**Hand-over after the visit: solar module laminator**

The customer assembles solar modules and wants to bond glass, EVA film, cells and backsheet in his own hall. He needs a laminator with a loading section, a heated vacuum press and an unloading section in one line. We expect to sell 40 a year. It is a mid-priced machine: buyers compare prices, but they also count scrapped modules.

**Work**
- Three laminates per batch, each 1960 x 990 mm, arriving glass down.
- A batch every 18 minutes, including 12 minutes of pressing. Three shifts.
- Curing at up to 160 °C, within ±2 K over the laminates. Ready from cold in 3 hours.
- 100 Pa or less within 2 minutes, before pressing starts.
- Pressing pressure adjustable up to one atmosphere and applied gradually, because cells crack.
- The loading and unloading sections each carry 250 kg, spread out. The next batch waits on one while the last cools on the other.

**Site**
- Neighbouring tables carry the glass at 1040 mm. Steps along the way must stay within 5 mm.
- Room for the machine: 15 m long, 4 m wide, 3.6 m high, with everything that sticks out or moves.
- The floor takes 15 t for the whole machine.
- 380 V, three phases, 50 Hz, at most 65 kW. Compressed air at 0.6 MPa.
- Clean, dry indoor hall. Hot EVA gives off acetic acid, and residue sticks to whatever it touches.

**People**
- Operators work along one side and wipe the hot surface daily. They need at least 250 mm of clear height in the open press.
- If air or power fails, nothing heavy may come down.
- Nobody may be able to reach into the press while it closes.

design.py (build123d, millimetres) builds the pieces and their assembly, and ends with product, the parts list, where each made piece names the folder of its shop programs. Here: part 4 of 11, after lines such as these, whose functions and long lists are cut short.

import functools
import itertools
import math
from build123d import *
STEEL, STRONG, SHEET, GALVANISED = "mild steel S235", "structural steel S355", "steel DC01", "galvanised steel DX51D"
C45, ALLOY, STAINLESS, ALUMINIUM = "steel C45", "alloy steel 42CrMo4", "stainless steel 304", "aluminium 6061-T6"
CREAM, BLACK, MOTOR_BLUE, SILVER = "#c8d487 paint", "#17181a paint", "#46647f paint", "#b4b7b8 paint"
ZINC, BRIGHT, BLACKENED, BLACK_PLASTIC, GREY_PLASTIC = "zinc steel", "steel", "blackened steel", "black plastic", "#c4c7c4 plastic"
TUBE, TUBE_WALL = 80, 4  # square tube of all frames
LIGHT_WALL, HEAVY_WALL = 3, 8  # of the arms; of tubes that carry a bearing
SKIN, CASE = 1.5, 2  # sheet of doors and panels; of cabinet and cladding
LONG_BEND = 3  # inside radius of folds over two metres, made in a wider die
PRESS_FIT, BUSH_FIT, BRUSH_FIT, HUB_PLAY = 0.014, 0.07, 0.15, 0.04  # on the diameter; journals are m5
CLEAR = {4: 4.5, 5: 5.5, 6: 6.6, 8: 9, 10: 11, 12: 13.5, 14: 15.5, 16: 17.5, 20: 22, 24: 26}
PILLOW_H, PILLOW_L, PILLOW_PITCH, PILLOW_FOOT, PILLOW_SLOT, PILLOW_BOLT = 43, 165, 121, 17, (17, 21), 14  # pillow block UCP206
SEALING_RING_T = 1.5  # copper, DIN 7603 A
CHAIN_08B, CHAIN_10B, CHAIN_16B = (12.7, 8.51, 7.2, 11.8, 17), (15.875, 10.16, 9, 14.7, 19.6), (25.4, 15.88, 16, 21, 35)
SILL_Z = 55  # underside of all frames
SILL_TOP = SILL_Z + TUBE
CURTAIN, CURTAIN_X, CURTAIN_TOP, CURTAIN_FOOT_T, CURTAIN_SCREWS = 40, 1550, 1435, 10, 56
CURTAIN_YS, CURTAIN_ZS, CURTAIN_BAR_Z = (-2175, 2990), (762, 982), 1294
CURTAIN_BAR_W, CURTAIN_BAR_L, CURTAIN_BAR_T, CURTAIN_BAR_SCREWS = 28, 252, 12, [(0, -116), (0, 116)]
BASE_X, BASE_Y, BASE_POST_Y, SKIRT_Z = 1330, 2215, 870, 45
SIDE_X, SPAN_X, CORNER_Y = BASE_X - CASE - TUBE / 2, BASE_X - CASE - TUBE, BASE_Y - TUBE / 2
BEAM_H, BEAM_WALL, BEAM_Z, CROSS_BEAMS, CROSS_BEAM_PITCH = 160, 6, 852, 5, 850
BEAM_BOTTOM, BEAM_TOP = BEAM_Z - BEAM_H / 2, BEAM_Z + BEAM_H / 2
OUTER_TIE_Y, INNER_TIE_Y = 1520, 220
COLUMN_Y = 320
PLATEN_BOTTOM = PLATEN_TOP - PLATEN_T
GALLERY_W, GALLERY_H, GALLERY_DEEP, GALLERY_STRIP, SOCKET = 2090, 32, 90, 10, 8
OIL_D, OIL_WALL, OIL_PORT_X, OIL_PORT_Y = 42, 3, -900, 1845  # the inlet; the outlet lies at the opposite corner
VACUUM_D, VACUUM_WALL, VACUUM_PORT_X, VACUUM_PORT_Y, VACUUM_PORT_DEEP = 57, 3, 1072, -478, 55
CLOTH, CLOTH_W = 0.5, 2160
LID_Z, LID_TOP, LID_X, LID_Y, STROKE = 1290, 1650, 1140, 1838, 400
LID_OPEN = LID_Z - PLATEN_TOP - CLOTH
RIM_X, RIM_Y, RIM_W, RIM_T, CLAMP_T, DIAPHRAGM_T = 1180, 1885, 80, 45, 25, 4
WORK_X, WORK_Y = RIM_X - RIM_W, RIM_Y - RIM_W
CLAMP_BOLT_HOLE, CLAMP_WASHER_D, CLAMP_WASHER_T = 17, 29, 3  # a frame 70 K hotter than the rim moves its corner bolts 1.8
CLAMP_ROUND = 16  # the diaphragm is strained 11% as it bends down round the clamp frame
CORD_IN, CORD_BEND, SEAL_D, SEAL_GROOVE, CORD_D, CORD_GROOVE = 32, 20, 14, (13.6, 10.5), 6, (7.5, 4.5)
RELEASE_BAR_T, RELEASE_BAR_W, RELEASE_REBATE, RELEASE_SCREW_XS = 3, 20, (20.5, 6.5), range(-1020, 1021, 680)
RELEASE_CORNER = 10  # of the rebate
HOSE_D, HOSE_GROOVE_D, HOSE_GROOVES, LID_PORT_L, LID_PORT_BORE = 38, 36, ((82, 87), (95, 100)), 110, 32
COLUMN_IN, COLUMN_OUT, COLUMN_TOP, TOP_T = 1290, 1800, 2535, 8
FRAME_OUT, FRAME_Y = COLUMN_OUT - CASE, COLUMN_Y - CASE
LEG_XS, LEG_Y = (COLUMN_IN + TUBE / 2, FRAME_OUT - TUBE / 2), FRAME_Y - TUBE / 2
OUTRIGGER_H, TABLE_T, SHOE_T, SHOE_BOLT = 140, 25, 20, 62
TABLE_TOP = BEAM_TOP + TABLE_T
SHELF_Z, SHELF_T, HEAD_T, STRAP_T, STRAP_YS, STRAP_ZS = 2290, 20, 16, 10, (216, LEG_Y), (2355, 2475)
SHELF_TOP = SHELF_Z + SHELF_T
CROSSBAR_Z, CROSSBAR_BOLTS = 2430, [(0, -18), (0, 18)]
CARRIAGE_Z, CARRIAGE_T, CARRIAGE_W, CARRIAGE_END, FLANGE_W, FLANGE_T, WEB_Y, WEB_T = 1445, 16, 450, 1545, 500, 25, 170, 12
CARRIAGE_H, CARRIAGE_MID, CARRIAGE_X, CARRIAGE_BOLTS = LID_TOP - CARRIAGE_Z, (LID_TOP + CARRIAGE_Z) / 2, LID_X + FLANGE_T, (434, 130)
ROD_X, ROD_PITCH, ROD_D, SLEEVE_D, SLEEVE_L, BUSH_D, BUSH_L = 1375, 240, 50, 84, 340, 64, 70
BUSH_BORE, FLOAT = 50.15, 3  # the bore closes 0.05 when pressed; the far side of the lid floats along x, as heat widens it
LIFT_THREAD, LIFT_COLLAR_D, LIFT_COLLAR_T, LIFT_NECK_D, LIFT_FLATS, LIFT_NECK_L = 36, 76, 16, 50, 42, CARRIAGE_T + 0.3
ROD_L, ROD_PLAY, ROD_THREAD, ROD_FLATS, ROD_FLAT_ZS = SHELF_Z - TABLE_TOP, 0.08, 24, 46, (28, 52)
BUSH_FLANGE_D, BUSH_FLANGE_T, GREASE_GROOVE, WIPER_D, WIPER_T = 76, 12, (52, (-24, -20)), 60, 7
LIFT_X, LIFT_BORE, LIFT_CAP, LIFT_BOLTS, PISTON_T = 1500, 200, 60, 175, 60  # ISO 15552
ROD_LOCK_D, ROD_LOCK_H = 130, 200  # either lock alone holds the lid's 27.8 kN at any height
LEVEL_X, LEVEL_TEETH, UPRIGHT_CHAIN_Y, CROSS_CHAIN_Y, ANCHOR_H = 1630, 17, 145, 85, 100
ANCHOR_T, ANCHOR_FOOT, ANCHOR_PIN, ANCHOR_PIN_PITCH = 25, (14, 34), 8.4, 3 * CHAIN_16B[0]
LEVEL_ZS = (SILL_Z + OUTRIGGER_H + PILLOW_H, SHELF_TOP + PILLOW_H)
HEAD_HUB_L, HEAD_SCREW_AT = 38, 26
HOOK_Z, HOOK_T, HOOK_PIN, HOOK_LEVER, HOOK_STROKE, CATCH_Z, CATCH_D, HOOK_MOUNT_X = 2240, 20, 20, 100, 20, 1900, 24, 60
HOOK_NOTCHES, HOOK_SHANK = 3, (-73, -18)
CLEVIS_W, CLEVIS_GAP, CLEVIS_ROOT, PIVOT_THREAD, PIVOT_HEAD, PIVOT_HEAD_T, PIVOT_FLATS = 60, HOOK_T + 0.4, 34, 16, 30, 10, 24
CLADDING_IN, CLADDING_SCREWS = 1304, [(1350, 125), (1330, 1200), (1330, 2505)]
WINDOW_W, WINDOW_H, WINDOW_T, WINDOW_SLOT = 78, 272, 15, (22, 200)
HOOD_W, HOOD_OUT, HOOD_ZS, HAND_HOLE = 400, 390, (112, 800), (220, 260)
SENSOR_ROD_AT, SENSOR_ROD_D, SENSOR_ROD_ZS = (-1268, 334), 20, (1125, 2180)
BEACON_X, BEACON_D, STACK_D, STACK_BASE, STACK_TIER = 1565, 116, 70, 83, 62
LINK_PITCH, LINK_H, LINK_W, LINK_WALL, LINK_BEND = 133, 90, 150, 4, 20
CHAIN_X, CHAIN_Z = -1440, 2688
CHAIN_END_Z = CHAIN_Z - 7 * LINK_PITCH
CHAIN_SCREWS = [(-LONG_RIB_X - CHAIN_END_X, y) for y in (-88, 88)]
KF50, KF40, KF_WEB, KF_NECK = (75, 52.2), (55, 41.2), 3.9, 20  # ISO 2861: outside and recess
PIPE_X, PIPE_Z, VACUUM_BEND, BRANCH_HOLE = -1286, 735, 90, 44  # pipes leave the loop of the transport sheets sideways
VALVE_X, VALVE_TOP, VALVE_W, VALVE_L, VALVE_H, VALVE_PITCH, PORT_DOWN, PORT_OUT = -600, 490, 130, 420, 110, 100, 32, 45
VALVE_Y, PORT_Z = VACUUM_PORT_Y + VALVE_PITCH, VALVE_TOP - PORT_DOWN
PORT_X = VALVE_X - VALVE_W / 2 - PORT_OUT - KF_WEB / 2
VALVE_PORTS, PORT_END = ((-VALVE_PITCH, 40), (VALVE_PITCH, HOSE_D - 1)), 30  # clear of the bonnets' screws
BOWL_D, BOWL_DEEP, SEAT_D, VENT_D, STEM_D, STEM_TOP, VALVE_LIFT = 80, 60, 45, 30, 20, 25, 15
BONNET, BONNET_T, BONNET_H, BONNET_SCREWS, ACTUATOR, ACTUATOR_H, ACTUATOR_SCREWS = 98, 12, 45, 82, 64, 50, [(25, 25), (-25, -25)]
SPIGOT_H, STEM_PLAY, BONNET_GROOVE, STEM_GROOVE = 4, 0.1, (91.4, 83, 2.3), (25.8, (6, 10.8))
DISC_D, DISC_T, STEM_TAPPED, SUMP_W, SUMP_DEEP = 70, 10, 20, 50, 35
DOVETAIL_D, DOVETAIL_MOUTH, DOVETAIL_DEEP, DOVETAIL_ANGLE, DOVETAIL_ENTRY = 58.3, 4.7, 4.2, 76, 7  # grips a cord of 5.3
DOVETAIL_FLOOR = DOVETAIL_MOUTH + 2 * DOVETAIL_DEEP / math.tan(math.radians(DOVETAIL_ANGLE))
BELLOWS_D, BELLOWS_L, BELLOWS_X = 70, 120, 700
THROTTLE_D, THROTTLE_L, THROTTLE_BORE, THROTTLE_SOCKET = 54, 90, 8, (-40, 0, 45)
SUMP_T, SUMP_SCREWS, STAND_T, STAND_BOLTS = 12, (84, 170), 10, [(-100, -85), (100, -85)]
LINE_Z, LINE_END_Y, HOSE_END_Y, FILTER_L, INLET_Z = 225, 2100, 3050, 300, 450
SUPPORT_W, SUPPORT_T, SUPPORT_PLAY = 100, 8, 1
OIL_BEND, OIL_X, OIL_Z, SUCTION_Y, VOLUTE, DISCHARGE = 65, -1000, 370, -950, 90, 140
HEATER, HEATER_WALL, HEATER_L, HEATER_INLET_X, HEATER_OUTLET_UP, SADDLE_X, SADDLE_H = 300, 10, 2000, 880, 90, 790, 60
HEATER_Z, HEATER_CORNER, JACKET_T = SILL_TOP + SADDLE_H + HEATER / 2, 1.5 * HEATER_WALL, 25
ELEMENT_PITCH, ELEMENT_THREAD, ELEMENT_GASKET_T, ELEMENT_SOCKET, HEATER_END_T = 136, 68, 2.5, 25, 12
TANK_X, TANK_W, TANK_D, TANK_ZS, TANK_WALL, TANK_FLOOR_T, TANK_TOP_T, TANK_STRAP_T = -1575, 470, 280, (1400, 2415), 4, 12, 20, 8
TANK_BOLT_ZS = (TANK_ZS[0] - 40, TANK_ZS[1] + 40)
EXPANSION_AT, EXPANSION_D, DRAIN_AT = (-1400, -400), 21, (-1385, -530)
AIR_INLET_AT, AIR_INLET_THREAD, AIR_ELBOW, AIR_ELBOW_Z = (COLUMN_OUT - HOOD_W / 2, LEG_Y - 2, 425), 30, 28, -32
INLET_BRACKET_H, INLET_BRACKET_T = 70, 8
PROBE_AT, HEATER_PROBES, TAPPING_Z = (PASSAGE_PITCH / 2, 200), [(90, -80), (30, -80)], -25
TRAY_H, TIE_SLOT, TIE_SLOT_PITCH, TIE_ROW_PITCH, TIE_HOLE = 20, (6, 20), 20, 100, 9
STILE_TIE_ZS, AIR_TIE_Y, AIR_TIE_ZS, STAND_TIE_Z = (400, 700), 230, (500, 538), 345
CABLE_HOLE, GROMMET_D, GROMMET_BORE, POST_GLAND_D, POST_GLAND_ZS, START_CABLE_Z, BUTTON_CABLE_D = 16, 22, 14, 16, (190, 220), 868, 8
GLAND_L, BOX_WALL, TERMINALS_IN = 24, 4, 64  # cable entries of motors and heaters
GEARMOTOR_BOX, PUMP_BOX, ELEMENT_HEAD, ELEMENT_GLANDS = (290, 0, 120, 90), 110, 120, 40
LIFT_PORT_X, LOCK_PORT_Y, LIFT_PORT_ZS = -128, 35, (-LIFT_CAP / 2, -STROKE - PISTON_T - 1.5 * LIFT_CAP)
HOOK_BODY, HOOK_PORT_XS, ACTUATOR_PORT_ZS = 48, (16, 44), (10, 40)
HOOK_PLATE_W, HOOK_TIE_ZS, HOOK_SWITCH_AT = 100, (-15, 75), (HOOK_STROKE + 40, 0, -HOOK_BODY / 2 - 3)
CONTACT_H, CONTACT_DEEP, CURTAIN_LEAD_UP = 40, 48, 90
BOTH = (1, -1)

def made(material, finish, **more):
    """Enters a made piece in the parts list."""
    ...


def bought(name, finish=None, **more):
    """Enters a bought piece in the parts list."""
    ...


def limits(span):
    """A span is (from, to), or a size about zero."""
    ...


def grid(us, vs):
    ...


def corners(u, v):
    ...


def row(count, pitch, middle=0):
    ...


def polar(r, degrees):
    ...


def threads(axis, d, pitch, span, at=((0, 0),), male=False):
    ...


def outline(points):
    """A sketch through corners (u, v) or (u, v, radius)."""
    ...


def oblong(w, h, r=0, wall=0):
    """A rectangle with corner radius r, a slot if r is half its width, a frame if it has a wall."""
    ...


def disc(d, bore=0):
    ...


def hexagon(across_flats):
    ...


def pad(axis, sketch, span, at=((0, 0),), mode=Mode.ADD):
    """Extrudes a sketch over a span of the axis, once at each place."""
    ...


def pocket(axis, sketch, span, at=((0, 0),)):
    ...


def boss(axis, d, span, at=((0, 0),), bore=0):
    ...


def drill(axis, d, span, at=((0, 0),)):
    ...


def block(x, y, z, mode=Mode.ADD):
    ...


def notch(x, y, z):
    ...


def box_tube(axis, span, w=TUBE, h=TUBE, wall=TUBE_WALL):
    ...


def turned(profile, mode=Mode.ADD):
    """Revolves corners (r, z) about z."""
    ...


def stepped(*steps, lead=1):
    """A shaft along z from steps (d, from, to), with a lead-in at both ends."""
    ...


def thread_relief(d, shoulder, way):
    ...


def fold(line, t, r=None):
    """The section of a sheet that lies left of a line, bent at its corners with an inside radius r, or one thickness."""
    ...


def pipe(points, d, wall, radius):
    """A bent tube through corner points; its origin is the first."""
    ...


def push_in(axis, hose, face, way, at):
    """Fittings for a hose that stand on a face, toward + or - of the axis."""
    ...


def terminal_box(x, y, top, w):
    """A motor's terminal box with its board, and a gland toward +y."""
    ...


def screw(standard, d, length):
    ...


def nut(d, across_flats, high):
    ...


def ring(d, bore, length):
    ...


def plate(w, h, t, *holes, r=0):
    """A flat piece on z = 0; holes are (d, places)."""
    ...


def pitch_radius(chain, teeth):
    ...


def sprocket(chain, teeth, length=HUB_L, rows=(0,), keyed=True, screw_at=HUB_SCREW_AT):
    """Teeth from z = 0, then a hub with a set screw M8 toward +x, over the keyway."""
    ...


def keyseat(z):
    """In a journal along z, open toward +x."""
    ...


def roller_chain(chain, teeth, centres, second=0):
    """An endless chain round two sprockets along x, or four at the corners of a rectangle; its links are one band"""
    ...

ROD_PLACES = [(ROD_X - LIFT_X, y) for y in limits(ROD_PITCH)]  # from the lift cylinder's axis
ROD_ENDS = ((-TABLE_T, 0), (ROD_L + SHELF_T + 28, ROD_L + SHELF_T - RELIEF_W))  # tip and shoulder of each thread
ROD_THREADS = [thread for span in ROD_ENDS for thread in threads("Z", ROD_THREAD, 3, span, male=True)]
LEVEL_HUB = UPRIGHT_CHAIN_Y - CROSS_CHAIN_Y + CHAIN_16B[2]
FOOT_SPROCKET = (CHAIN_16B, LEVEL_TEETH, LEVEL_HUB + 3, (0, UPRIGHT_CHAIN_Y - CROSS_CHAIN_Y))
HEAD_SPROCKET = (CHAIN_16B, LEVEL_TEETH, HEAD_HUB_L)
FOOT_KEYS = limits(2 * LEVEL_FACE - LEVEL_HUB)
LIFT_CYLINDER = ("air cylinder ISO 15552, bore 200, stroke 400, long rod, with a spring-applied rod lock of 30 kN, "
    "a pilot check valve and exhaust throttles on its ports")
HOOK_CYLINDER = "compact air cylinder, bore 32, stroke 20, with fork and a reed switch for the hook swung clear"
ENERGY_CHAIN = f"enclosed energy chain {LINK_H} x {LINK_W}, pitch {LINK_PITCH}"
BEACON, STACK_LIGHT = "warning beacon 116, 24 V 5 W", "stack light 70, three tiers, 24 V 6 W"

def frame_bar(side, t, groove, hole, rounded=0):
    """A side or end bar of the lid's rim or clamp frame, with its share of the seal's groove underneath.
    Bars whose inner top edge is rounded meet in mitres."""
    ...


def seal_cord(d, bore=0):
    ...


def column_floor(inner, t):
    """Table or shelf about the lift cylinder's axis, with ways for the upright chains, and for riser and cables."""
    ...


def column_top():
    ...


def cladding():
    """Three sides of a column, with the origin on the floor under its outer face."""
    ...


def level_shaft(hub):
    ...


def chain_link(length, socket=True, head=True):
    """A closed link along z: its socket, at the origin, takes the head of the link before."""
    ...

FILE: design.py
@made(STEEL, BRIGHT)
def make_clamp_end_bar():
    # Its rebate holds the release sheet level with the top of the modules
    with BuildPart() as p:
        wide, deep = RELEASE_REBATE
        add(frame_bar(False, CLAMP_T, SEAL_GROOVE, 12, CLAMP_ROUND))
        pocket("Z", oblong(CLOTH_W + 2 * RELEASE_CORNER, 2 * wide, RELEASE_CORNER), (0, deep), [(0, -RIM_W / 2)])
        drill("Z", 5, (deep, deep + 12), [(x, (RELEASE_BAR_W - RIM_W) / 2) for x in RELEASE_SCREW_XS])
    return p.part


@bought("socket screw M12 x 75 with a captive conical spring washer", BLACKENED, material=C45,
    threads=threads("Z", 12, 1.75, (-39, -75), male=True))
def make_clamp_bolt():
    # The washer follows the diaphragm as it settles
    with BuildPart() as p:
        add(screw("ISO4762", 12, 75))
        boss("Z", CLAMP_WASHER_D, (-CLAMP_WASHER_T, 0))
    return p.part


@bought("hollow silicone cord 14 x 7, joined to a ring", "#b5442e rubber", material="silicone")
def make_chamber_seal():
    return seal_cord(SEAL_D, SEAL_D / 2)


@bought("PTFE glass cloth 0.5, cut 2160 x 3660", "#3b342c plastic", material="PTFE", flexible=True)
def make_release_sheet():
    # Its 10 of slack let the diaphragm press it down round the modules; it is drawn flat
    return plate(CLOTH_W, 2 * (WORK_Y + RELEASE_BAR_W), CLOTH, (CLEAR[5], grid(RELEASE_SCREW_XS, limits(2 * WORK_Y + RELEASE_BAR_W))))


@made(STAINLESS, "stainless steel")
def make_release_bar():
    return plate(CLOTH_W, RELEASE_BAR_W, RELEASE_BAR_T, (CLEAR[5], [(x, 0) for x in RELEASE_SCREW_XS]), r=3)


@bought("ISO7380 M5x12")
def make_release_screw():
    return screw("ISO7380", 5, 12)


@made(STEEL, CREAM)
def make_outrigger():
    # Carries a column's outer leg and the foot shaft's bearing
    with BuildPart() as p:
        box_tube("X", (BASE_X - CASE - LEVEL_X, FRAME_OUT - LONG_BEND - LEVEL_X), TUBE, OUTRIGGER_H, HEAVY_WALL)
        drill("Z", PILLOW_BOLT, (0, OUTRIGGER_H), [(x, 0) for x in limits(PILLOW_PITCH)])
        drill("Y", 5, TUBE, [(CLADDING_SCREWS[0][0] - LEVEL_X, CLADDING_SCREWS[0][1] - SILL_Z - OUTRIGGER_H / 2)])
    return p.part


@made(STEEL, CREAM)
def make_outrigger_leg():
    with BuildPart() as p:
        box_tube("Z", (0, BEAM_TOP - SILL_Z - OUTRIGGER_H))
    return p.part


@made(STEEL, CREAM, threads=threads("Z", 24, 3, (TABLE_T, 0), ROD_PLACES))
def make_column_table():
    with BuildPart() as p:
        column_floor(SPAN_X, TABLE_T)
        drill("Z", ROD_LOCK_D + 2, (0, TABLE_T))
        drill("Z", CLEAR[16], (0, TABLE_T), corners(LIFT_BOLTS, LIFT_BOLTS))
        drill("Z", 24, (0, TABLE_T), ROD_PLACES)
        drill("Z", 20, (0, TABLE_T), grid([x + s * SHOE_BOLT - LIFT_X for x, s in zip(LEG_XS, BOTH)], limits(2 * LEG_Y)))
    return p.part


@made(STEEL, CREAM)
def make_column_shoe():
    with BuildPart() as p:
        block(TUBE, (-SHOE_BOLT - 26, TUBE / 2), (0, SHOE_T))
        fillet(p.edges().filter_by(Axis.Z), 6)
        drill("Z", CLEAR[20], (0, SHOE_T), [(0, -SHOE_BOLT)])
    return p.part


@bought("ISO4762 M20x40")
def make_shoe_bolt():
    return screw("ISO4762", 20, 40)


def column_post():
    foot = TABLE_TOP + SHOE_T
    box_tube("Z", (0, COLUMN_TOP - TOP_T - foot), wall=BEAM_WALL)
    drill("Y", 12, TUBE, [(0, z - foot) for z in TANK_BOLT_ZS])
    return foot


@made(STEEL, CREAM)
def make_inner_column_post():
    with BuildPart() as p:
        foot = column_post()
        drill("X", 12, (-TUBE, 0), [(0, z - foot) for z in STRAP_ZS])
        drill("X", 8, (-TUBE, 0), [(0, z - foot) for z in SENSOR_ROD_ZS])
        drill("Y", 5, TUBE, [(x - LEG_XS[0], z - foot) for x, z in CLADDING_SCREWS[1:]])
    return p.part


@made(STEEL, CREAM)
def make_outer_column_post():
    with BuildPart() as p:
        column_post()
    return p.part


@made(STEEL, CREAM)
def make_column_shelf():
    with BuildPart() as p:
        column_floor(COLUMN_IN, SHELF_T)
        pocket("Z", oblong(TUBE, TUBE), (0, SHELF_T), grid([x - LIFT_X for x in LEG_XS], limits(2 * LEG_Y)))
        drill("Z", 30, (0, SHELF_T), ROD_PLACES)
        drill("Z", PILLOW_BOLT, (0, SHELF_T), grid(row(2, PILLOW_PITCH, LEVEL_X - LIFT_X), limits(2 * LEG_Y)))
    return p.part


@made(STEEL, CREAM)
def make_near_column_top():
    with BuildPart() as p:
        column_top()
        drill("Z", 20, (-TOP_T, 0), [(BEACON_X - LIFT_X, 0)])
    return p.part


@made(STEEL, CREAM)
def make_far_column_top():
    # Its tongue carries the energy chain
    with BuildPart() as p:
        column_top()
        x = -CHAIN_X - LIFT_X
        pad("Z", oblong(264, 210, 10), (-TOP_T, 0), [(x, LEG_Y)])
        drill("Z", HOSE_D + 12, (-TOP_T, 0), [(x, LEG_Y)])
        drill("Z", 5, (-TOP_T, 0), [(x + s * (LINK_H / 2 + 12), LEG_Y) for s in BOTH])
    return p.part


@made(STEEL, CREAM)
def make_chain_gusset():
    with BuildPart() as p:
        boss("Y", 276, (0, TOP_T), [(0, -44)])
        notch(300, (0, TOP_T), (-200, 0))
        notch(LINK_H + 2, (0, TOP_T), (20, 100))
    return p.part


def column_head(width):
    block((0, HEAD_T), width, (0, COLUMN_TOP - TOP_T - SHELF_TOP))
    drill("X", CLEAR[12], (0, HEAD_T), [(y, CROSSBAR_Z - SHELF_TOP + z) for y, z in CROSSBAR_BOLTS])


@made(STEEL, CREAM)
def make_near_column_head():
    # Welded between the posts; the stack light's cable passes it
    with BuildPart() as p:
        column_head(2 * LEG_Y - TUBE)
        drill("X", CLEAR[10], (0, HEAD_T), [(0, CROSSBAR_Z - SHELF_TOP)])
    return p.part


@made(STEEL, BLACK)
def make_far_column_head():
    with BuildPart() as p:
        column_head(2 * LEG_Y - TUBE - 1)
        drill("X", 12, (0, HEAD_T), grid(limits(2 * STRAP_YS[0]), [z - SHELF_TOP for z in STRAP_ZS]))
    return p.part

@made(STEEL, CREAM)
def make_head_strap():
    return plate(STRAP_YS[1] - STRAP_YS[0] + TUBE, 240, STRAP_T, (CLEAR[12], corners(STRAP_YS[1] - STRAP_YS[0], STRAP_ZS[1] - STRAP_ZS[0])),
        r=5)


@bought("ISO4017 M12x25", CREAM)
def make_strap_bolt():
    return screw("ISO4017", 12, 25)


@made(STEEL, CREAM)
def make_crossbar():
    with BuildPart() as p:
        box_tube("X", 2 * COLUMN_IN)
        drill("Z", 20, (0, TUBE))
    return p.part


@made(STEEL, CREAM)
def make_crossbar_plug():
    size = TUBE - 2 * TUBE_WALL - 0.2
    return plate(size, size, 15, (12, [c[::-1] for c in CROSSBAR_BOLTS]), (CLEAR[10], [(0, 0)]), r=4)


@bought("ISO4762 M12x30")
def make_crossbar_bolt():
    return screw("ISO4762", 12, 30)


@made("nitriding steel 31CrMoV9", BLACKENED, threads=ROD_THREADS)
def make_guide_rod():
    with BuildPart() as p:
        (foot, _), (tip, neck) = ROD_ENDS
        stepped((ROD_THREAD, foot, 0), (ROD_D - ROD_PLAY, 0, ROD_L), (29.6, ROD_L, neck), (ROD_THREAD, neck, tip), lead=2)
        chamfer(p.edges().filter_by(GeomType.CIRCLE).group_by(SortBy.RADIUS)[-1], 2)
        thread_relief(ROD_THREAD, 0, -1)
        thread_relief(ROD_THREAD, neck, 1)
        for s in BOTH:
            notch((s * ROD_FLATS / 2, s * ROD_D), ROD_D, ROD_FLAT_ZS)
    return p.part


@bought("ISO4032 M24")
def make_guide_rod_nut():
    return nut(24, 36, 21.5)


@made(STEEL, CREAM)
def make_carriage_flange():
    return plate(FLANGE_W, CARRIAGE_H, FLANGE_T, (CLEAR[20], corners(*CARRIAGE_BOLTS)))


@made(STEEL, CREAM)
def make_carriage_plate():
    with BuildPart() as p:
        block((CARRIAGE_X - LIFT_X, CARRIAGE_END - LIFT_X), CARRIAGE_W, (0, CARRIAGE_T))
        drill("Z", SLEEVE_D + 0.4, (0, CARRIAGE_T), ROD_PLACES)
        pocket("Z", oblong(LIFT_NECK_D + 2 * FLOAT, LIFT_FLATS + 2, 8), (0, CARRIAGE_T))
    return p.part


@made(STEEL, CREAM)
def make_carriage_web():
    # Its arm reaches both strands of the upright chain
    with BuildPart() as p:
        high, end, tip = CARRIAGE_H / 2 - CARRIAGE_T, CARRIAGE_END - CARRIAGE_X, LEVEL_X + 90 - CARRIAGE_X
        pad("Y", outline([(0, -high), (end, -high), (tip, -ANCHOR_H / 2 - 5), (tip, ANCHOR_H / 2 + 5), (end, high), (0, high)]), (0, WEB_T))
    return p.part


@made(STEEL, CREAM)
def make_carriage_rib():
    # Also the flag for the lid's switches
    with BuildPart() as p:
        block((0, 110), (0, FLANGE_W / 2 - WEB_Y - WEB_T), WEB_T)
    return p.part


@made(STEEL, CREAM)
def make_guide_sleeve():
    # The room between its bushes holds grease
    with BuildPart() as p:
        boss("Z", SLEEVE_D, SLEEVE_L, bore=BUSH_D)
        drill("X", 8, (0, SLEEVE_D))
    return p.part


@made("bronze CuSn12", "bronze")
def make_guide_bush():
    with BuildPart() as p:
        stepped((BUSH_D + BUSH_FIT, -BUSH_L, 0), (BUSH_FLANGE_D, 0, BUSH_FLANGE_T))
        drill("Z", BUSH_BORE, (-BUSH_L, BUSH_FLANGE_T))
        drill("Z", WIPER_D, (BUSH_FLANGE_T - WIPER_T, BUSH_FLANGE_T))
        drill("Z", *GREASE_GROOVE)
        chamfer([p.edges().group_by(Axis.Z)[end].sort_by(SortBy.RADIUS)[0] for end in (0, -1)], 1)
    return p.part


@made("bronze CuSn12", "bronze")
def make_floating_bush():
    # In the far carriage: its flanks guide along y alone
    with BuildPart() as p:
        stepped((BUSH_D + BUSH_FIT, -BUSH_L, 0), (BUSH_FLANGE_D, 0, BUSH_FLANGE_T))
        pocket("Z", oblong(BUSH_BORE + 2 * FLOAT, BUSH_BORE, BUSH_BORE), (-BUSH_L, BUSH_FLANGE_T))
    return p.part


@bought("rod wiper 50 x 60 x 7, NBR in a steel case", "black rubber", material="rubber NBR", grams=18)
def make_rod_wiper():
    with BuildPart() as p:
        lip, heel = ROD_D / 2 - 0.2, ROD_D / 2 + 2
        turned([(heel, 0), (WIPER_D / 2, 0), (WIPER_D / 2, WIPER_T), (heel + 0.5, WIPER_T), (lip + 1, WIPER_T + 3), (lip, WIPER_T + 3),
            (heel, 3)])
    return p.part


@bought("grease nipple DIN 71412 A M8 x 1", ZINC, grams=5, threads=threads("Z", 8, 1, (0, -6), male=True))
def make_grease_nipple():
    with BuildPart() as p:
        stepped((8, -6, 0), (4.5, 0, 7), (6.5, 7, 11))
        pad("Z", hexagon(9), (0, 3))
    return p.part


@bought("ISO4762 M20x45")
def make_carriage_bolt():
    return screw("ISO4762", 20, 45)


@made(STEEL, CREAM)
def make_chain_anchor():
    # Its tongue is as wide as an inner link: a connecting link at each end of an upright chain is pinned through it
    with BuildPart() as p:
        block((-CHAIN_16B[3] / 2, ANCHOR_FOOT[1]), ANCHOR_T, ANCHOR_H)
        block(ANCHOR_FOOT, (0, WEB_Y - UPRIGHT_CHAIN_Y), ANCHOR_H)
        drill("Y", ANCHOR_PIN, ANCHOR_T, [(0, z) for z in limits(ANCHOR_PIN_PITCH)])
    return p.part


@made(STEEL, CREAM)
def make_catch_post():
    with BuildPart() as p:
        pad("Y", outline([(-35, 0), (35, 0), (30, CATCH_Z - LID_TOP + 35, 20), (-30, CATCH_Z - LID_TOP + 35, 20)]), (0, WEB_T))
        drill("Y", CATCH_D + 0.2, (0, WEB_T), [(0, CATCH_Z - LID_TOP)])
    return p.part


@made(STRONG, BRIGHT)
def make_catch_pin():
    with BuildPart() as p:
        stepped((CATCH_D, -42, 42))
    return p.part


@bought(LIFT_CYLINDER, "#2a2c2e paint", grams=21000, threads=threads("Z", 16, 2, (0, -26), corners(LIFT_BOLTS, LIFT_BOLTS)))
def make_lift_cylinder():
    with BuildPart() as p:
        length = STROKE + PISTON_T + 2 * LIFT_CAP
        for span in ((-LIFT_CAP, 0), (-length, LIFT_CAP - length)):
            pad("Z", oblong(220, 220, 16), span)
        boss("Z", LIFT_BORE + 10, (-length, 0))
        boss("Z", 16, (-length, 0), corners(LIFT_BOLTS, LIFT_BOLTS))
        boss("Z", ROD_LOCK_D, (0, ROD_LOCK_H))
        drill("Z", LIFT_BORE, (LIFT_CAP - length - 3, -LIFT_CAP))
        drill("Z", 40.1, (-LIFT_CAP, ROD_LOCK_H))
        drill("Z", 16, (-26, 0), corners(LIFT_BOLTS, LIFT_BOLTS))
        for z, way in zip(LIFT_PORT_ZS, (-1, 1)):  # elbows on the ports G3/4
            pad("X", oblong(26, 26), (LIFT_PORT_X - 13, -110), [(0, z)])
            push_in("Z", 12, z + way * 13, way, [(LIFT_PORT_X, 0)])
        pad("X", oblong(16, 16), (LIFT_PORT_X - 8, -110), [(LOCK_PORT_Y, LIFT_PORT_ZS[0])])  # elbow on the lock's release port
        push_in("Z", 6, LIFT_PORT_ZS[0] - 8, -1, [(LIFT_PORT_X, LOCK_PORT_Y)])
    return p.part


@bought(LIFT_CYLINDER, "chrome", grams=11000, threads=threads("Z", LIFT_THREAD, 2, (44, -28), male=True))
def make_lift_rod():
    # The origin is under the carriage
    with BuildPart() as p:
        piston = BEAM_TOP - LIFT_CAP - STROKE + LID_OPEN - CARRIAGE_Z
        stepped((LIFT_BORE - 0.2, piston - PISTON_T, piston), (40, piston, -28), (LIFT_THREAD, -28, 44))
    return p.part


@made("bronze CuSn12", "bronze", threads=threads("Z", LIFT_THREAD, 2, (LIFT_NECK_L, -LIFT_COLLAR_T)))
def make_lift_collar():
    # The carriage slides on its flange, and keeps it from turning by the flats of its neck, on which the rod's nut locks
    with BuildPart() as p:
        stepped((LIFT_COLLAR_D, -LIFT_COLLAR_T, 0), (LIFT_NECK_D, 0, LIFT_NECK_L), lead=0.5)
        drill("Z", LIFT_THREAD, (-LIFT_COLLAR_T, LIFT_NECK_L))
        for s in BOTH:
            notch(LIFT_NECK_D, (s * LIFT_FLATS / 2, s * LIFT_NECK_D), (0, LIFT_NECK_L))
    return p.part


@bought("ISO4035 M36x2")
def make_lift_rod_nut():
    return nut(LIFT_THREAD, 55, 18)


@bought("ISO4762 M16x45")
def make_lift_cylinder_bolt():
    return screw("ISO4762", 16, 45)


@made(ALLOY, BRIGHT)
def make_foot_shaft():
    with BuildPart() as p:
        level_shaft(LEVEL_HUB + 3)
        for z in FOOT_KEYS:
            keyseat(z)
    return p.part


@made(ALLOY, BRIGHT)
def make_head_shaft():
    with BuildPart() as p:
        level_shaft(HEAD_HUB_L)
    return p.part


@made(C45, BLACKENED)
def make_foot_sprocket():
    return sprocket(*FOOT_SPROCKET, screw_at=LEVEL_HUB / 2)


@made(C45, BLACKENED)
def make_head_sprocket():
    return sprocket(*HEAD_SPROCKET, keyed=False, screw_at=HEAD_SCREW_AT)


@bought("roller chain 16B-1, 4590 long, with turnbuckle and two connecting links", BLACKENED, material=C45, grams=12600)
def make_upright_chain():
    # Along the anchor's stroke only the connecting links' side plates are drawn
    with BuildPart() as p:
        add(roller_chain(CHAIN_16B, LEVEL_TEETH, LEVEL_ZS[1] - LEVEL_ZS[0]))
        middle = sum(LEVEL_ZS) / 2 - (CARRIAGE_MID - LID_OPEN + STROKE / 2)
        pocket("Z", oblong(STROKE + ANCHOR_H + 10, 2 * CHAIN_16B[3]), ANCHOR_T + 0.04, [(middle, pitch_radius(CHAIN_16B, LEVEL_TEETH))])
    return p.part


@bought("roller chain 16B-1, 6950 long, with turnbuckle", BLACKENED, material=C45, grams=18800)
def make_cross_chain():
    return roller_chain(CHAIN_16B, LEVEL_TEETH, 2 * LEVEL_X)


@made(STEEL, CREAM, threads=threads("Y", PIVOT_THREAD, 2, (-CLEVIS_GAP / 2, -CLEVIS_W / 2)))
def make_hook_clevis():
    with BuildPart() as p:
        pad("Y", outline([(-32, SHELF_Z - HOOK_Z), (-32, -25, 20), (32, -25, 20), (32, SHELF_Z - HOOK_Z)]), CLEVIS_W)
        notch(64, CLEVIS_GAP, (-25, CLEVIS_ROOT))
        drill("Y", PIVOT_THREAD, CLEVIS_W)
        drill("Y", HOOK_PIN, (0, CLEVIS_W / 2))
    return p.part


@made(C45, ZINC, threads=threads("Z", PIVOT_THREAD, 2, (-CLEVIS_W / 2, -CLEVIS_GAP / 2), male=True))
def make_hook_pivot():
    with BuildPart() as p:
        shoulder, head = -CLEVIS_GAP / 2, (CLEVIS_W / 2, CLEVIS_W / 2 + PIVOT_HEAD_T)
        stepped((PIVOT_THREAD, -CLEVIS_W / 2, shoulder), (HOOK_PIN - 0.06, shoulder, head[0]), (PIVOT_HEAD, *head), lead=1.5)
        thread_relief(PIVOT_THREAD, shoulder, -1)
        for s in BOTH:
            notch((s * PIVOT_FLATS / 2, s * PIVOT_HEAD), PIVOT_HEAD, head)
    return p.part


@made(STRONG, BLACKENED)
def make_safety_hook():
    # A notch waits 5 under the catch pin, plumb below the pivot, with the lid open, fully up, and half way between
    with BuildPart() as p:
        (back, throat), low = HOOK_SHANK, CATCH_Z - CATCH_D / 2 - 5 - HOOK_Z
        teeth = []
        for seat in (low + k * (STROKE - LID_OPEN) / (HOOK_NOTCHES - 1) for k in range(HOOK_NOTCHES)):
            teeth += [(throat, seat - 38, 5), (22, seat - 24, 5), (22, seat + 3), (14, seat + 3), (11, seat), (throat, seat, 10)]
        pad("Y", outline([(25, 28, 20), (-25, 28, 20), (back, -150), (back, low - 45, 30), (22, low - 45, 20), *teeth[2:],
            (throat, -175, 20), (20, -130, 20)]), HOOK_T)
        drill("Y", HOOK_PIN, HOOK_T)
        pocket("Y", oblong(10.2, 20, 5.1), HOOK_T, [(0, -HOOK_LEVER - 1)])
    return p.part


@made(STEEL, CREAM)
def make_hook_cylinder_plate():
    with BuildPart() as p:
        block((0, 10), HOOK_PLATE_W, (-30, SHELF_Z - HOOK_Z + HOOK_LEVER))
        pocket("X", oblong(16, 76, 8), (0, 10), [(0, -30)])
        drill("X", CLEAR[6], (0, 10), [(17, 17), (-17, -17)])
        drill("X", TIE_HOLE, (0, 10), grid(limits(HOOK_PLATE_W - 24), HOOK_TIE_ZS))
    return p.part


@bought(HOOK_CYLINDER, "aluminium", grams=300, threads=threads("X", 6, 1, (0, 12), [(17, 17), (-17, -17)]))
def make_hook_cylinder():
    with BuildPart() as p:
        pad("X", oblong(HOOK_BODY, HOOK_BODY, 5), (0, HOOK_STROKE + 40))
        push_in("Z", 6, HOOK_BODY / 2, 1, [(x, 0) for x in HOOK_PORT_XS])
        pad("X", oblong(8, 8, 1), (12, HOOK_SWITCH_AT[0]), [HOOK_SWITCH_AT[1:]])
        drill("X", 32, (15, HOOK_STROKE + 25))
        drill("X", 12.1, (0, 15))
        drill("X", 6, (0, 12), [(17, 17), (-17, -17)])
    return p.part


@bought(HOOK_CYLINDER, BRIGHT, grams=220)
def make_hook_rod():
    # The origin is the fork's pin
    with BuildPart() as p:
        piston = HOOK_MOUNT_X + HOOK_STROKE + 25
        block((-10, 40), 36, 20)
        notch((-10, 30), HOOK_T + 1, 20)
        drill("Y", 10, 36)
        boss("X", 12, (40, piston))
        boss("X", 31.8, (piston, piston + 10))
    return p.part


@bought("ISO2338 10x35")
def make_fork_pin():
    return ring(10, 0, 35)


@bought("ISO4762 M6x20")
def make_hook_cylinder_screw():
    return screw("ISO4762", 6, 20)


@made(SHEET, CREAM)
def make_near_cladding():
    with BuildPart() as p:
        cladding()
        x = CURTAIN_X - COLUMN_OUT
        drill("Y", 3.4, 2 * COLUMN_Y, [(x, CURTAIN_BAR_Z + v) for _, v in CURTAIN_BAR_SCREWS])
        drill("Y", CABLE_HOLE, 2 * COLUMN_Y, [(x, CURTAIN_BAR_Z + CURTAIN_LEAD_UP)])
        pocket("Y", oblong(110, INLET_BRACKET_H, 20), (0, COLUMN_Y), [(-HOOD_W / 2, AIR_INLET_AT[2])])
    return p.part


@made(SHEET, CREAM, inside=BLACK)
def make_far_cladding():
    # Open toward the expansion tank
    with BuildPart() as p:
        cladding()
        notch((-COLUMN_OUT, 0), (FRAME_Y - LONG_BEND, COLUMN_Y), (TABLE_TOP, COLUMN_TOP))
    return p.part


@bought("ISO7380 M5x10", ZINC)
def make_cladding_screw():
    return screw("ISO7380", 5, 10)


@made(SHEET, CREAM)
def make_service_hood():
    # Covers the air inlet; its sloping face lies on y = 0, its apex at the origin
    with BuildPart() as p:
        high = HOOD_ZS[1] - HOOD_ZS[0]
        slope = math.hypot(high, HOOD_OUT)
        deep = high * HOOD_OUT / slope
        pad("Z", fold([(HOOD_W / 2, -deep - 10), (HOOD_W / 2, 0), (-HOOD_W / 2, 0), (-HOOD_W / 2, -deep - 10)], CASE), (-slope, 0))
        pad("X", outline([(0, 0), (-3 * CASE, 0), (-deep - 3 * CASE, -high ** 2 / slope), (-3 * CASE, -slope), (0, -slope)]), HOOD_W,
            mode=Mode.INTERSECT)
        pocket("Y", oblong(*HAND_HOLE, 30), (-CASE, 0), [(0, -slope / 2)])  # to couple the air and pull it off
    return p.part


@made(ALUMINIUM, BLACK)
def make_window_frame():
    # Houses the sender that shines toward the infeed
    with BuildPart() as p:
        add(plate(WINDOW_W, WINDOW_H, WINDOW_T, (CLEAR[4], CURTAIN_BAR_SCREWS), r=6))
        pocket("Z", oblong(*WINDOW_SLOT, WINDOW_SLOT[0]), (0, WINDOW_T))
        pocket("Z", oblong(CURTAIN_BAR_W + 1, CURTAIN_BAR_L + 1, 5.5), (0, CURTAIN_BAR_T))
    return p.part


@bought("TAPPING 4.2x19", ZINC)
def make_sender_screw():
    return screw("TAPPING", 4.2, 19)


@made(STEEL, BLACK)
def make_sensor_rod():
    return ring(SENSOR_ROD_D, 0, SENSOR_ROD_ZS[1] - SENSOR_ROD_ZS[0] + 30)


@made(STEEL, BLACK)
def make_sensor_rod_block():
    with BuildPart() as p:
        block((-COLUMN_IN - SENSOR_ROD_AT[0], 16), (LEG_Y - SENSOR_ROD_AT[1] - 14, 16), 26)
        drill("Z", SENSOR_ROD_D + 0.2, 26)
        drill("X", CLEAR[8], 60, [(LEG_Y - SENSOR_ROD_AT[1], 0)])
        drill("X", 15, (0, 16), [(LEG_Y - SENSOR_ROD_AT[1], 0)])
    return p.part


@bought("ISO4762 M8x30")
def make_sensor_rod_screw():
    return screw("ISO4762", 8, 30)


@bought("inductive switch M18, 24 V, on a clamp for rod 20", BLACK_PLASTIC, grams=120)
def make_lid_switch():
    # Lid shut, open, and fully up
    with BuildPart() as p:
        block((-16, 44), 32, 26)
        boss("Y", 18, (FLANGE_W / 2 + 4 - SENSOR_ROD_AT[1], 24), [(30, 0)])
        drill("Z", SENSOR_ROD_D, 26)
    return p.part


@bought(BEACON, "#dde0cc plastic", grams=350, threads=threads("Z", 20, 1.5, (0, -14), male=True))
def make_beacon_base():
    with BuildPart() as p:
        stepped((20, -14, 0), (BEACON_D, 0, 80))
        drill("Z", 12, (-14, TERMINALS_IN))
    return p.part


@bought(BEACON, "#e0160f plastic", grams=150)
def make_beacon_dome():
    with BuildPart() as p:
        r = BEACON_D / 2 - 3
        turned([(r - 3, 0), (r, 0), (r - 2, 110, 36), (0, 110), (0, 107), (r - 5, 107, 33)])
    return p.part


@bought(STACK_LIGHT, BLACK_PLASTIC, grams=260, threads=threads("Z", 20, 1.5, (0, -12), male=True))
def make_stack_light_stem():
    with BuildPart() as p:
        top = STACK_BASE + 3 * STACK_TIER
        stepped((20, -12, 0), (56, 0, 5), (25, 5, 46), (STACK_D, 46, STACK_BASE), (30, STACK_BASE, top), (STACK_D, top, top + 12))
        drill("Z", 12, (-12, TERMINALS_IN))
    return p.part


@bought(STACK_LIGHT, "#c4500e plastic", grams=70)
def make_amber_lens():
    return ring(STACK_D, 30, STACK_TIER)


@bought(STACK_LIGHT, "#4cf04c plastic", grams=70)
def make_green_lens():
    return ring(STACK_D, 30, STACK_TIER)


@bought(STACK_LIGHT, "#a50d16 plastic", grams=70)
def make_red_lens():
    return ring(STACK_D, 30, STACK_TIER)


@bought(ENERGY_CHAIN, "#2b3735 plastic", material="PA6-GF30")
def make_chain_link():
    with BuildPart() as p:
        chain_link(LINK_PITCH)
    return p.part


@bought(ENERGY_CHAIN, "#2b3735 plastic", material="PA6-GF30")
def make_chain_fixed_end():
    with BuildPart() as p:
        chain_link(CHAIN_Z - COLUMN_TOP, socket=False)
        ears = [(s * (LINK_H / 2 + 12), 0) for s in BOTH]
        pad("Z", oblong(26, 60), (0, 6), ears)
        drill("Z", CLEAR[5], (0, 6), ears)
    return p.part


@bought(ENERGY_CHAIN, "#2b3735 plastic", material="PA6-GF30")
def make_chain_moving_end():
    with BuildPart() as p:
        length = CHAIN_END_Z - LID_TOP
        chain_link(length, head=False)
        pad("Z", oblong(40, 28), (length - 6, length), CHAIN_SCREWS)
        drill("Z", CLEAR[5], (length - 6, length), CHAIN_SCREWS)
    return p.part


@bought("ISO4762 M5x16")
def make_chain_end_screw():
    return screw("ISO4762", 5, 16)


# ---------------------------------------------------------------- Vacuum and oil circuits

VALVE_YS = row(4, VALVE_PITCH)
VALVES = ("lower vent valve", "lower suction valve", "upper suction valve", "upper vent valve")
ELEMENTS, ELEMENT_PLUG = corners(ELEMENT_PITCH, ELEMENT_PITCH), threads("Z", ELEMENT_THREAD, 2, (-ELEMENT_GASKET_T, -24), male=True)
ELEMENT = "screw-plug immersion heater for oil M68 x 2, 380 V 12 kW, 1900 long, with its graphite gasket"
VALVE_CYLINDER = "compact air cylinder, bore 50, stroke 15"
KF_SLOPE = math.tan(math.radians(15))
PIPE_END, SOCKET_Z, OUTLET_Z = KF_WEB / 2 + KF_NECK, PLATEN_BOTTOM + SOCKET, HEATER_Z + HEATER_OUTLET_UP
# Pipes: corner points, diameter, wall, bend radius
VACUUM_PIPE, OIL_PIPE = (VACUUM_D, VACUUM_WALL, VACUUM_BEND), (OIL_D, OIL_WALL, OIL_BEND)
PUMP_LINE = ([(0, VALVE_Y, VALVE_TOP - VALVE_H - 5), (0, VALVE_Y, LINE_Z), (0, LINE_END_Y - PIPE_END, LINE_Z)], *VACUUM_PIPE)
HEADER_ELBOW = ([(VACUUM_PORT_X, 0, SOCKET_Z), (VACUUM_PORT_X, 0, PIPE_Z), (BELLOWS_X + BELLOWS_L, 0, PIPE_Z)], *VACUUM_PIPE)
HEADER = ([(BELLOWS_X, 0, PIPE_Z), (PIPE_X, 0, PIPE_Z), (PIPE_X, 0, PORT_Z), (PORT_X - PIPE_END - BELLOWS_L, 0, PORT_Z)], *VACUUM_PIPE)
RISER = ([(PORT_X - PIPE_END, 0, PORT_Z), (CHAIN_X, 0, PORT_Z), (CHAIN_X, 0, SHELF_TOP + 120)], HOSE_D, 2, VACUUM_BEND)
OIL_SUPPLY = ([(OIL_PORT_X, 0, SOCKET_Z), (OIL_PORT_X, 0, PIPE_Z), (PIPE_X, 0, PIPE_Z), (PIPE_X, 0, OUTLET_Z),
               (-HEATER_L / 2 - HEATER_END_T, 0, OUTLET_Z)], *OIL_PIPE)
OIL_RETURN = ([(-OIL_PORT_X, 0, SOCKET_Z), (-OIL_PORT_X, 0, PIPE_Z), (PIPE_X, 0, PIPE_Z), (PIPE_X, 0, OIL_Z), (OIL_X, 0, OIL_Z),
               (OIL_X, SUCTION_Y + 6 - OIL_PORT_Y, OIL_Z)], *OIL_PIPE)
OIL_DELIVERY = ([(OIL_X + DISCHARGE + 6, SUCTION_Y - VOLUTE, 0), (HEATER_INLET_X, SUCTION_Y - VOLUTE, 0),
                 (HEATER_INLET_X, HEATER / 2 - OIL_PORT_Y, 0)], *OIL_PIPE)
EXPANSION_LINE = ([(EXPANSION_AT[0], 0, TANK_ZS[0] - TANK_FLOOR_T), (EXPANSION_AT[0], 0, OIL_Z), (OIL_X - 15, 0, OIL_Z)],
                  EXPANSION_D, 2.5, OIL_BEND)


def kf_flange(size, d, bore, length):
    """Its face lies on z = 0, its neck runs to +z."""
    rim, recess = size[0] / 2, size[1] / 2
    with BuildPart() as p:
        turned([(recess, 0), (rim, 0), (rim, 3), (recess + 2.4, 3 + (rim - recess - 2.4) * KF_SLOPE), (d / 2, 10), (d / 2, length),
            (bore / 2, length), (bore / 2, 2.5), (recess, 2.5)])
    return p.part


def kf_ring(size):
    with BuildPart() as p:
        boss("Z", size[1] - 0.2, KF_WEB + 4)
        boss("Z", size[1] + 12, KF_WEB)
        drill("Z", size[1] - 2.2, KF_WEB + 4)
    return p.part


def kf_clamp(size):
    """One of the two like halves of a clamp ring, with the head of its captive screw."""
    rim, bore = size[0] / 2, size[1] / 2 + 4
    flank = [(r, KF_WEB / 2 + 3 + (rim - r) * KF_SLOPE) for r in (bore, rim + 2)]
    half = [(rim + 7, 11), (bore, 11), *flank]
    with BuildPart() as p:
        turned([*half, *((r, -z) for r, z in half[::-1])])
        pad("Y", oblong(16, 14), (0, 12), [(s * (rim + 12), 0) for s in BOTH])
        notch(4 * rim, (-2 * rim, 0), 2 * rim)
        boss("Y", 10, (12, 20), [(rim + 13, 0)])
    return p.part


def o_ring(bore, cord):
    with BuildPart() as p:
        Torus((bore + cord) / 2, cord / 2)
    return p.part


def sealed_hexagon(across_flats):
    """The hexagon of a fitting in the oil, on its copper sealing ring."""
    boss("Z", across_flats - 1, (0, SEALING_RING_T))
    pad("Z", hexagon(across_flats), (SEALING_RING_T, 9))


def pump_box(d, span, z):
    return 0, sum(span) / 2, z + d / 2 + 50, PUMP_BOX


def motor_shell(d, span, z):
    """A finned motor along y with its fan cowl."""
    start, end = span
    cowl = end - math.copysign(70, end - start)
    pad("Y", outline([polar(d / 2 - (0 if k % 4 < 2 else 12), k * 5) for k in range(72)]), (start, cowl), [(0, z)])
    boss("Y", d + 2, (cowl, end), [(0, z)])
    terminal_box(*pump_box(d, span, z))


def tank_half():
    """Two sides of the expansion tank: +x and +y."""
    x, y = TANK_W / 2, TANK_D / 2
    pad("Z", fold([(x, TANK_WALL - y), (x, y), (-x, y)], TANK_WALL), (0, TANK_ZS[1] - TANK_ZS[0]))


@made(STEEL, CREAM)
def make_valve_stand():
    with BuildPart() as p:
        pad("X", outline([(-BASE_POST_Y - 30 - VALVE_Y, 0), (30 - INNER_TIE_Y - VALVE_Y, 0), (30 - INNER_TIE_Y - VALVE_Y, 310),
            (-VALVE_L / 2, 310), (-BASE_POST_Y - 30 - VALVE_Y, 50)]), (0, STAND_T))
        drill("X", CLEAR[10], (0, STAND_T), [(y, VALVE_TOP - SILL_TOP + z) for y, z in STAND_BOLTS])
        pocket("X", oblong(20, 10, 5), (0, STAND_T), grid([y + 20 for y in VALVE_YS], row(2, 22, STAND_TIE_Z - SILL_TOP)))  # for ties
    return p.part


@made(ALUMINIUM, "aluminium")
def make_valve_block():
    # Each side port opens into two bowls: one seat leads to the air, the other to the sump and the pump
    with BuildPart() as p:
        block(VALVE_W, VALVE_L, (-VALVE_H, 0))
        drill("Z", BOWL_D, (-BOWL_DEEP, 0), [(0, y) for y in VALVE_YS])
        drill("Z", SEAT_D, (-VALVE_H, 0), [(0, y) for y in VALVE_YS[1:3]])
        drill("Z", VENT_D, (-VALVE_H, 0), [(0, y) for y in VALVE_YS[::3]])
        drill("Z", 36, (-VALVE_H, 22 - VALVE_H), [(0, y) for y in VALVE_YS[::3]])
        pocket("Z", oblong(SUMP_W, VALVE_PITCH + SUMP_W, SUMP_W / 2), (-VALVE_H, SUMP_DEEP - VALVE_H))
        for y, d in VALVE_PORTS:
            drill("X", d, (-VALVE_W / 2, PORT_END), [(y, -PORT_DOWN)])
        drill("Z", 5, (-11, 0), [(u, y + v) for y in VALVE_YS for u, v in corners(BONNET_SCREWS, BONNET_SCREWS)])
        drill("Z", 8, (-VALVE_H, 22 - VALVE_H), corners(*SUMP_SCREWS))
        drill("X", 10, (VALVE_W / 2 - 22, VALVE_W / 2), STAND_BOLTS)
        for s in BOTH:
            drill("Y", 12, (s * VALVE_YS[-1], s * VALVE_L / 2), [(0, TAPPING_Z)])
    return p.part


@bought("ISO4762 M10x25")
def make_stand_bolt():
    return screw("ISO4762", 10, 25)


@made(ALUMINIUM, "aluminium")
def make_lower_port():
    # KF50
    return kf_flange(KF50, VACUUM_D, VACUUM_D - 7, PORT_OUT)


@made(ALUMINIUM, "aluminium")
def make_upper_port():
    # KF40
    return kf_flange(KF40, HOSE_D + 6, HOSE_D - 1, PORT_OUT)


@made(ALUMINIUM, "aluminium")
def make_valve_bonnet():
    with BuildPart() as p:
        pad("Z", oblong(BONNET, BONNET, 5), (0, BONNET_T))
        pad("Z", oblong(ACTUATOR, ACTUATOR, 5), (0, BONNET_H))
        boss("Z", BOWL_D - 0.2, (-SPIGOT_H, 0))
        drill("Z", STEM_D, (-SPIGOT_H, BONNET_H))
        pocket("Z", disc(*BONNET_GROOVE[:2]), (0, BONNET_GROOVE[2]))
        drill("Z", *STEM_GROOVE)
        drill("Z", CLEAR[5], (0, BONNET_T), corners(BONNET_SCREWS, BONNET_SCREWS))
        drill("Z", 6, (BONNET_H - 14, BONNET_H), ACTUATOR_SCREWS)
    return p.part


@bought("ORING 83x3", material="rubber FKM")
def make_bonnet_ring():
    return o_ring(83, 3)


@bought("ORING 20x3.55", material="rubber FKM")
def make_stem_ring():
    return o_ring(STEM_D, 3.55)


@bought("ISO4762 M5x20")
def make_bonnet_screw():
    return screw("ISO4762", 5, 20)


@made(STAINLESS, "stainless steel")
def make_valve_disc():
    # A dovetail groove keeps the seat ring in; the cutter goes in by a round pocket
    with BuildPart() as p:
        top = BOWL_DEEP + STEM_TOP
        stepped((DISC_D, 0, DISC_T), (STEM_D - STEM_PLAY, DISC_T, top))
        mouth, floor = (row(2, wide, DOVETAIL_D / 2) for wide in (DOVETAIL_MOUTH, DOVETAIL_FLOOR))
        turned([*grid(mouth, [0]), *grid(floor[::-1], [DOVETAIL_DEEP])], Mode.SUBTRACT)
        drill("Z", DOVETAIL_ENTRY, (0, DOVETAIL_DEEP), [(-DOVETAIL_D / 2, 0)])
        drill("Z", 10, (top - STEM_TAPPED, top))
    return p.part


@bought("ORING 53x5.3", material="rubber FKM")
def make_disc_ring():
    return o_ring(53, 5.3)

@bought(VALVE_CYLINDER, "aluminium", grams=420)
def make_valve_cylinder():
    with BuildPart() as p:
        pad("Z", oblong(ACTUATOR, ACTUATOR, 6), (0, ACTUATOR_H))
        push_in("X", 6, ACTUATOR / 2, 1, [(0, z) for z in ACTUATOR_PORT_ZS])
        drill("Z", 50, (12, 22 + VALVE_LIFT))
        drill("Z", 16.1, (0, 12))
        drill("Z", CLEAR[6], (0, ACTUATOR_H), ACTUATOR_SCREWS)
    return p.part


@bought(VALVE_CYLINDER, BRIGHT, grams=130, threads=threads("Z", 10, 1.5, (0, -14), male=True))
def make_valve_rod():
    with BuildPart() as p:
        piston = BONNET_H + 12 - STEM_TOP
        stepped((10, -14, 0), (16, 0, piston), (49.8, piston, piston + 10))
    return p.part


@bought("ISO4762 M6x60")
def make_valve_cylinder_screw():
    return screw("ISO4762", 6, 60)


@bought("sintered silencer M36 x 1.5", "bronze", grams=200, threads=threads("Z", 36, 1.5, (0, -16), male=True))
def make_vent_silencer():
    with BuildPart() as p:
        stepped((36, -16, 0), (40, 0, 70))
        pad("Z", hexagon(46), (0, 10))
        drill("Z", 29, (-16, 64))
    return p.part


@bought("proportional throttle valve DN8 on a nipple M36 x 1.5, with silencer, 24 V 6 W, 0 to 10 V", "aluminium", grams=450,
    threads=threads("Z", 36, 1.5, (0, -16), male=True))
def make_vent_throttle():
    # Lets 7 L/s at most into the upper chamber: the pressing pressure rises by up to 30 mbar a second, and eases to its set value
    with BuildPart() as p:
        stepped((36, -16, 0), (44, 0, 10), (THROTTLE_D, 10, 70), (30, 70, THROTTLE_L))
        pad("Z", hexagon(46), (0, 10))
        boss("X", 12, (THROTTLE_SOCKET[0], 0), [THROTTLE_SOCKET[1:]])
        drill("Z", THROTTLE_BORE, (-16, THROTTLE_L))
    return p.part


@made(STAINLESS, "stainless steel")
def make_sump_flange():
    return plate(SUMP_SCREWS[0] + 26, SUMP_SCREWS[1] + 26, SUMP_T, (VACUUM_D + 0.4, [(0, 0)]), (CLEAR[8], corners(*SUMP_SCREWS)), r=10)


@made("rubber FKM", "black rubber")
def make_sump_gasket():
    with BuildPart() as p:
        add(plate(SUMP_SCREWS[0] + 26, SUMP_SCREWS[1] + 26, 2, (CLEAR[8], corners(*SUMP_SCREWS)), r=10))
        pocket("Z", oblong(54, VALVE_PITCH + 54, 27), (0, 2))
    return p.part


@bought("ISO4762 M8x30")
def make_sump_screw():
    return screw("ISO4762", 8, 30)


@made(STAINLESS, "stainless steel")
def make_pump_line():
    with BuildPart() as p:
        pipe(*PUMP_LINE)
    return p.part


@made(STEEL, CREAM)
def make_pump_line_support():
    # The line slides into its fork from the back
    with BuildPart() as p:
        half, up, gap = SUPPORT_W / 2, LINE_Z - SILL_TOP, VACUUM_D + SUPPORT_PLAY
        pad("Y", outline([(-half, 0), (half, 0), (half, up + half, 30), (-half, up + half, 10)]), SUPPORT_T)
        pocket("Y", oblong(SUPPORT_W + gap, gap, gap / 2), SUPPORT_T, [(-half, up + SUPPORT_PLAY / 2)])
    return p.part


@made(STAINLESS, "stainless steel")
def make_vacuum_header():
    with BuildPart() as p:
        pipe(*HEADER)
        drill("Z", BRANCH_HOLE, (0, VACUUM_D), [(-VACUUM_PORT_X - BELLOWS_X, 0)])
    return p.part


@made(STAINLESS, "stainless steel")
def make_header_elbow():
    with BuildPart() as p:
        pipe(*HEADER_ELBOW)
    return p.part


@bought("weld-in axial bellows DN50 x 120, stroke 12", "stainless steel", material=STAINLESS, grams=350)
def make_header_bellows():
    # One takes the 4 by which the hot platen's ports move apart, one the 2 toward the valve block
    with BuildPart() as p:
        boss("Z", VACUUM_D, (0, BELLOWS_L))
        for z in row(8, 10, BELLOWS_L / 2):
            boss("Z", BELLOWS_D, (z - 2.5, z + 2.5))
        drill("Z", VACUUM_D - 2 * VACUUM_WALL, (0, BELLOWS_L))
    return p.part
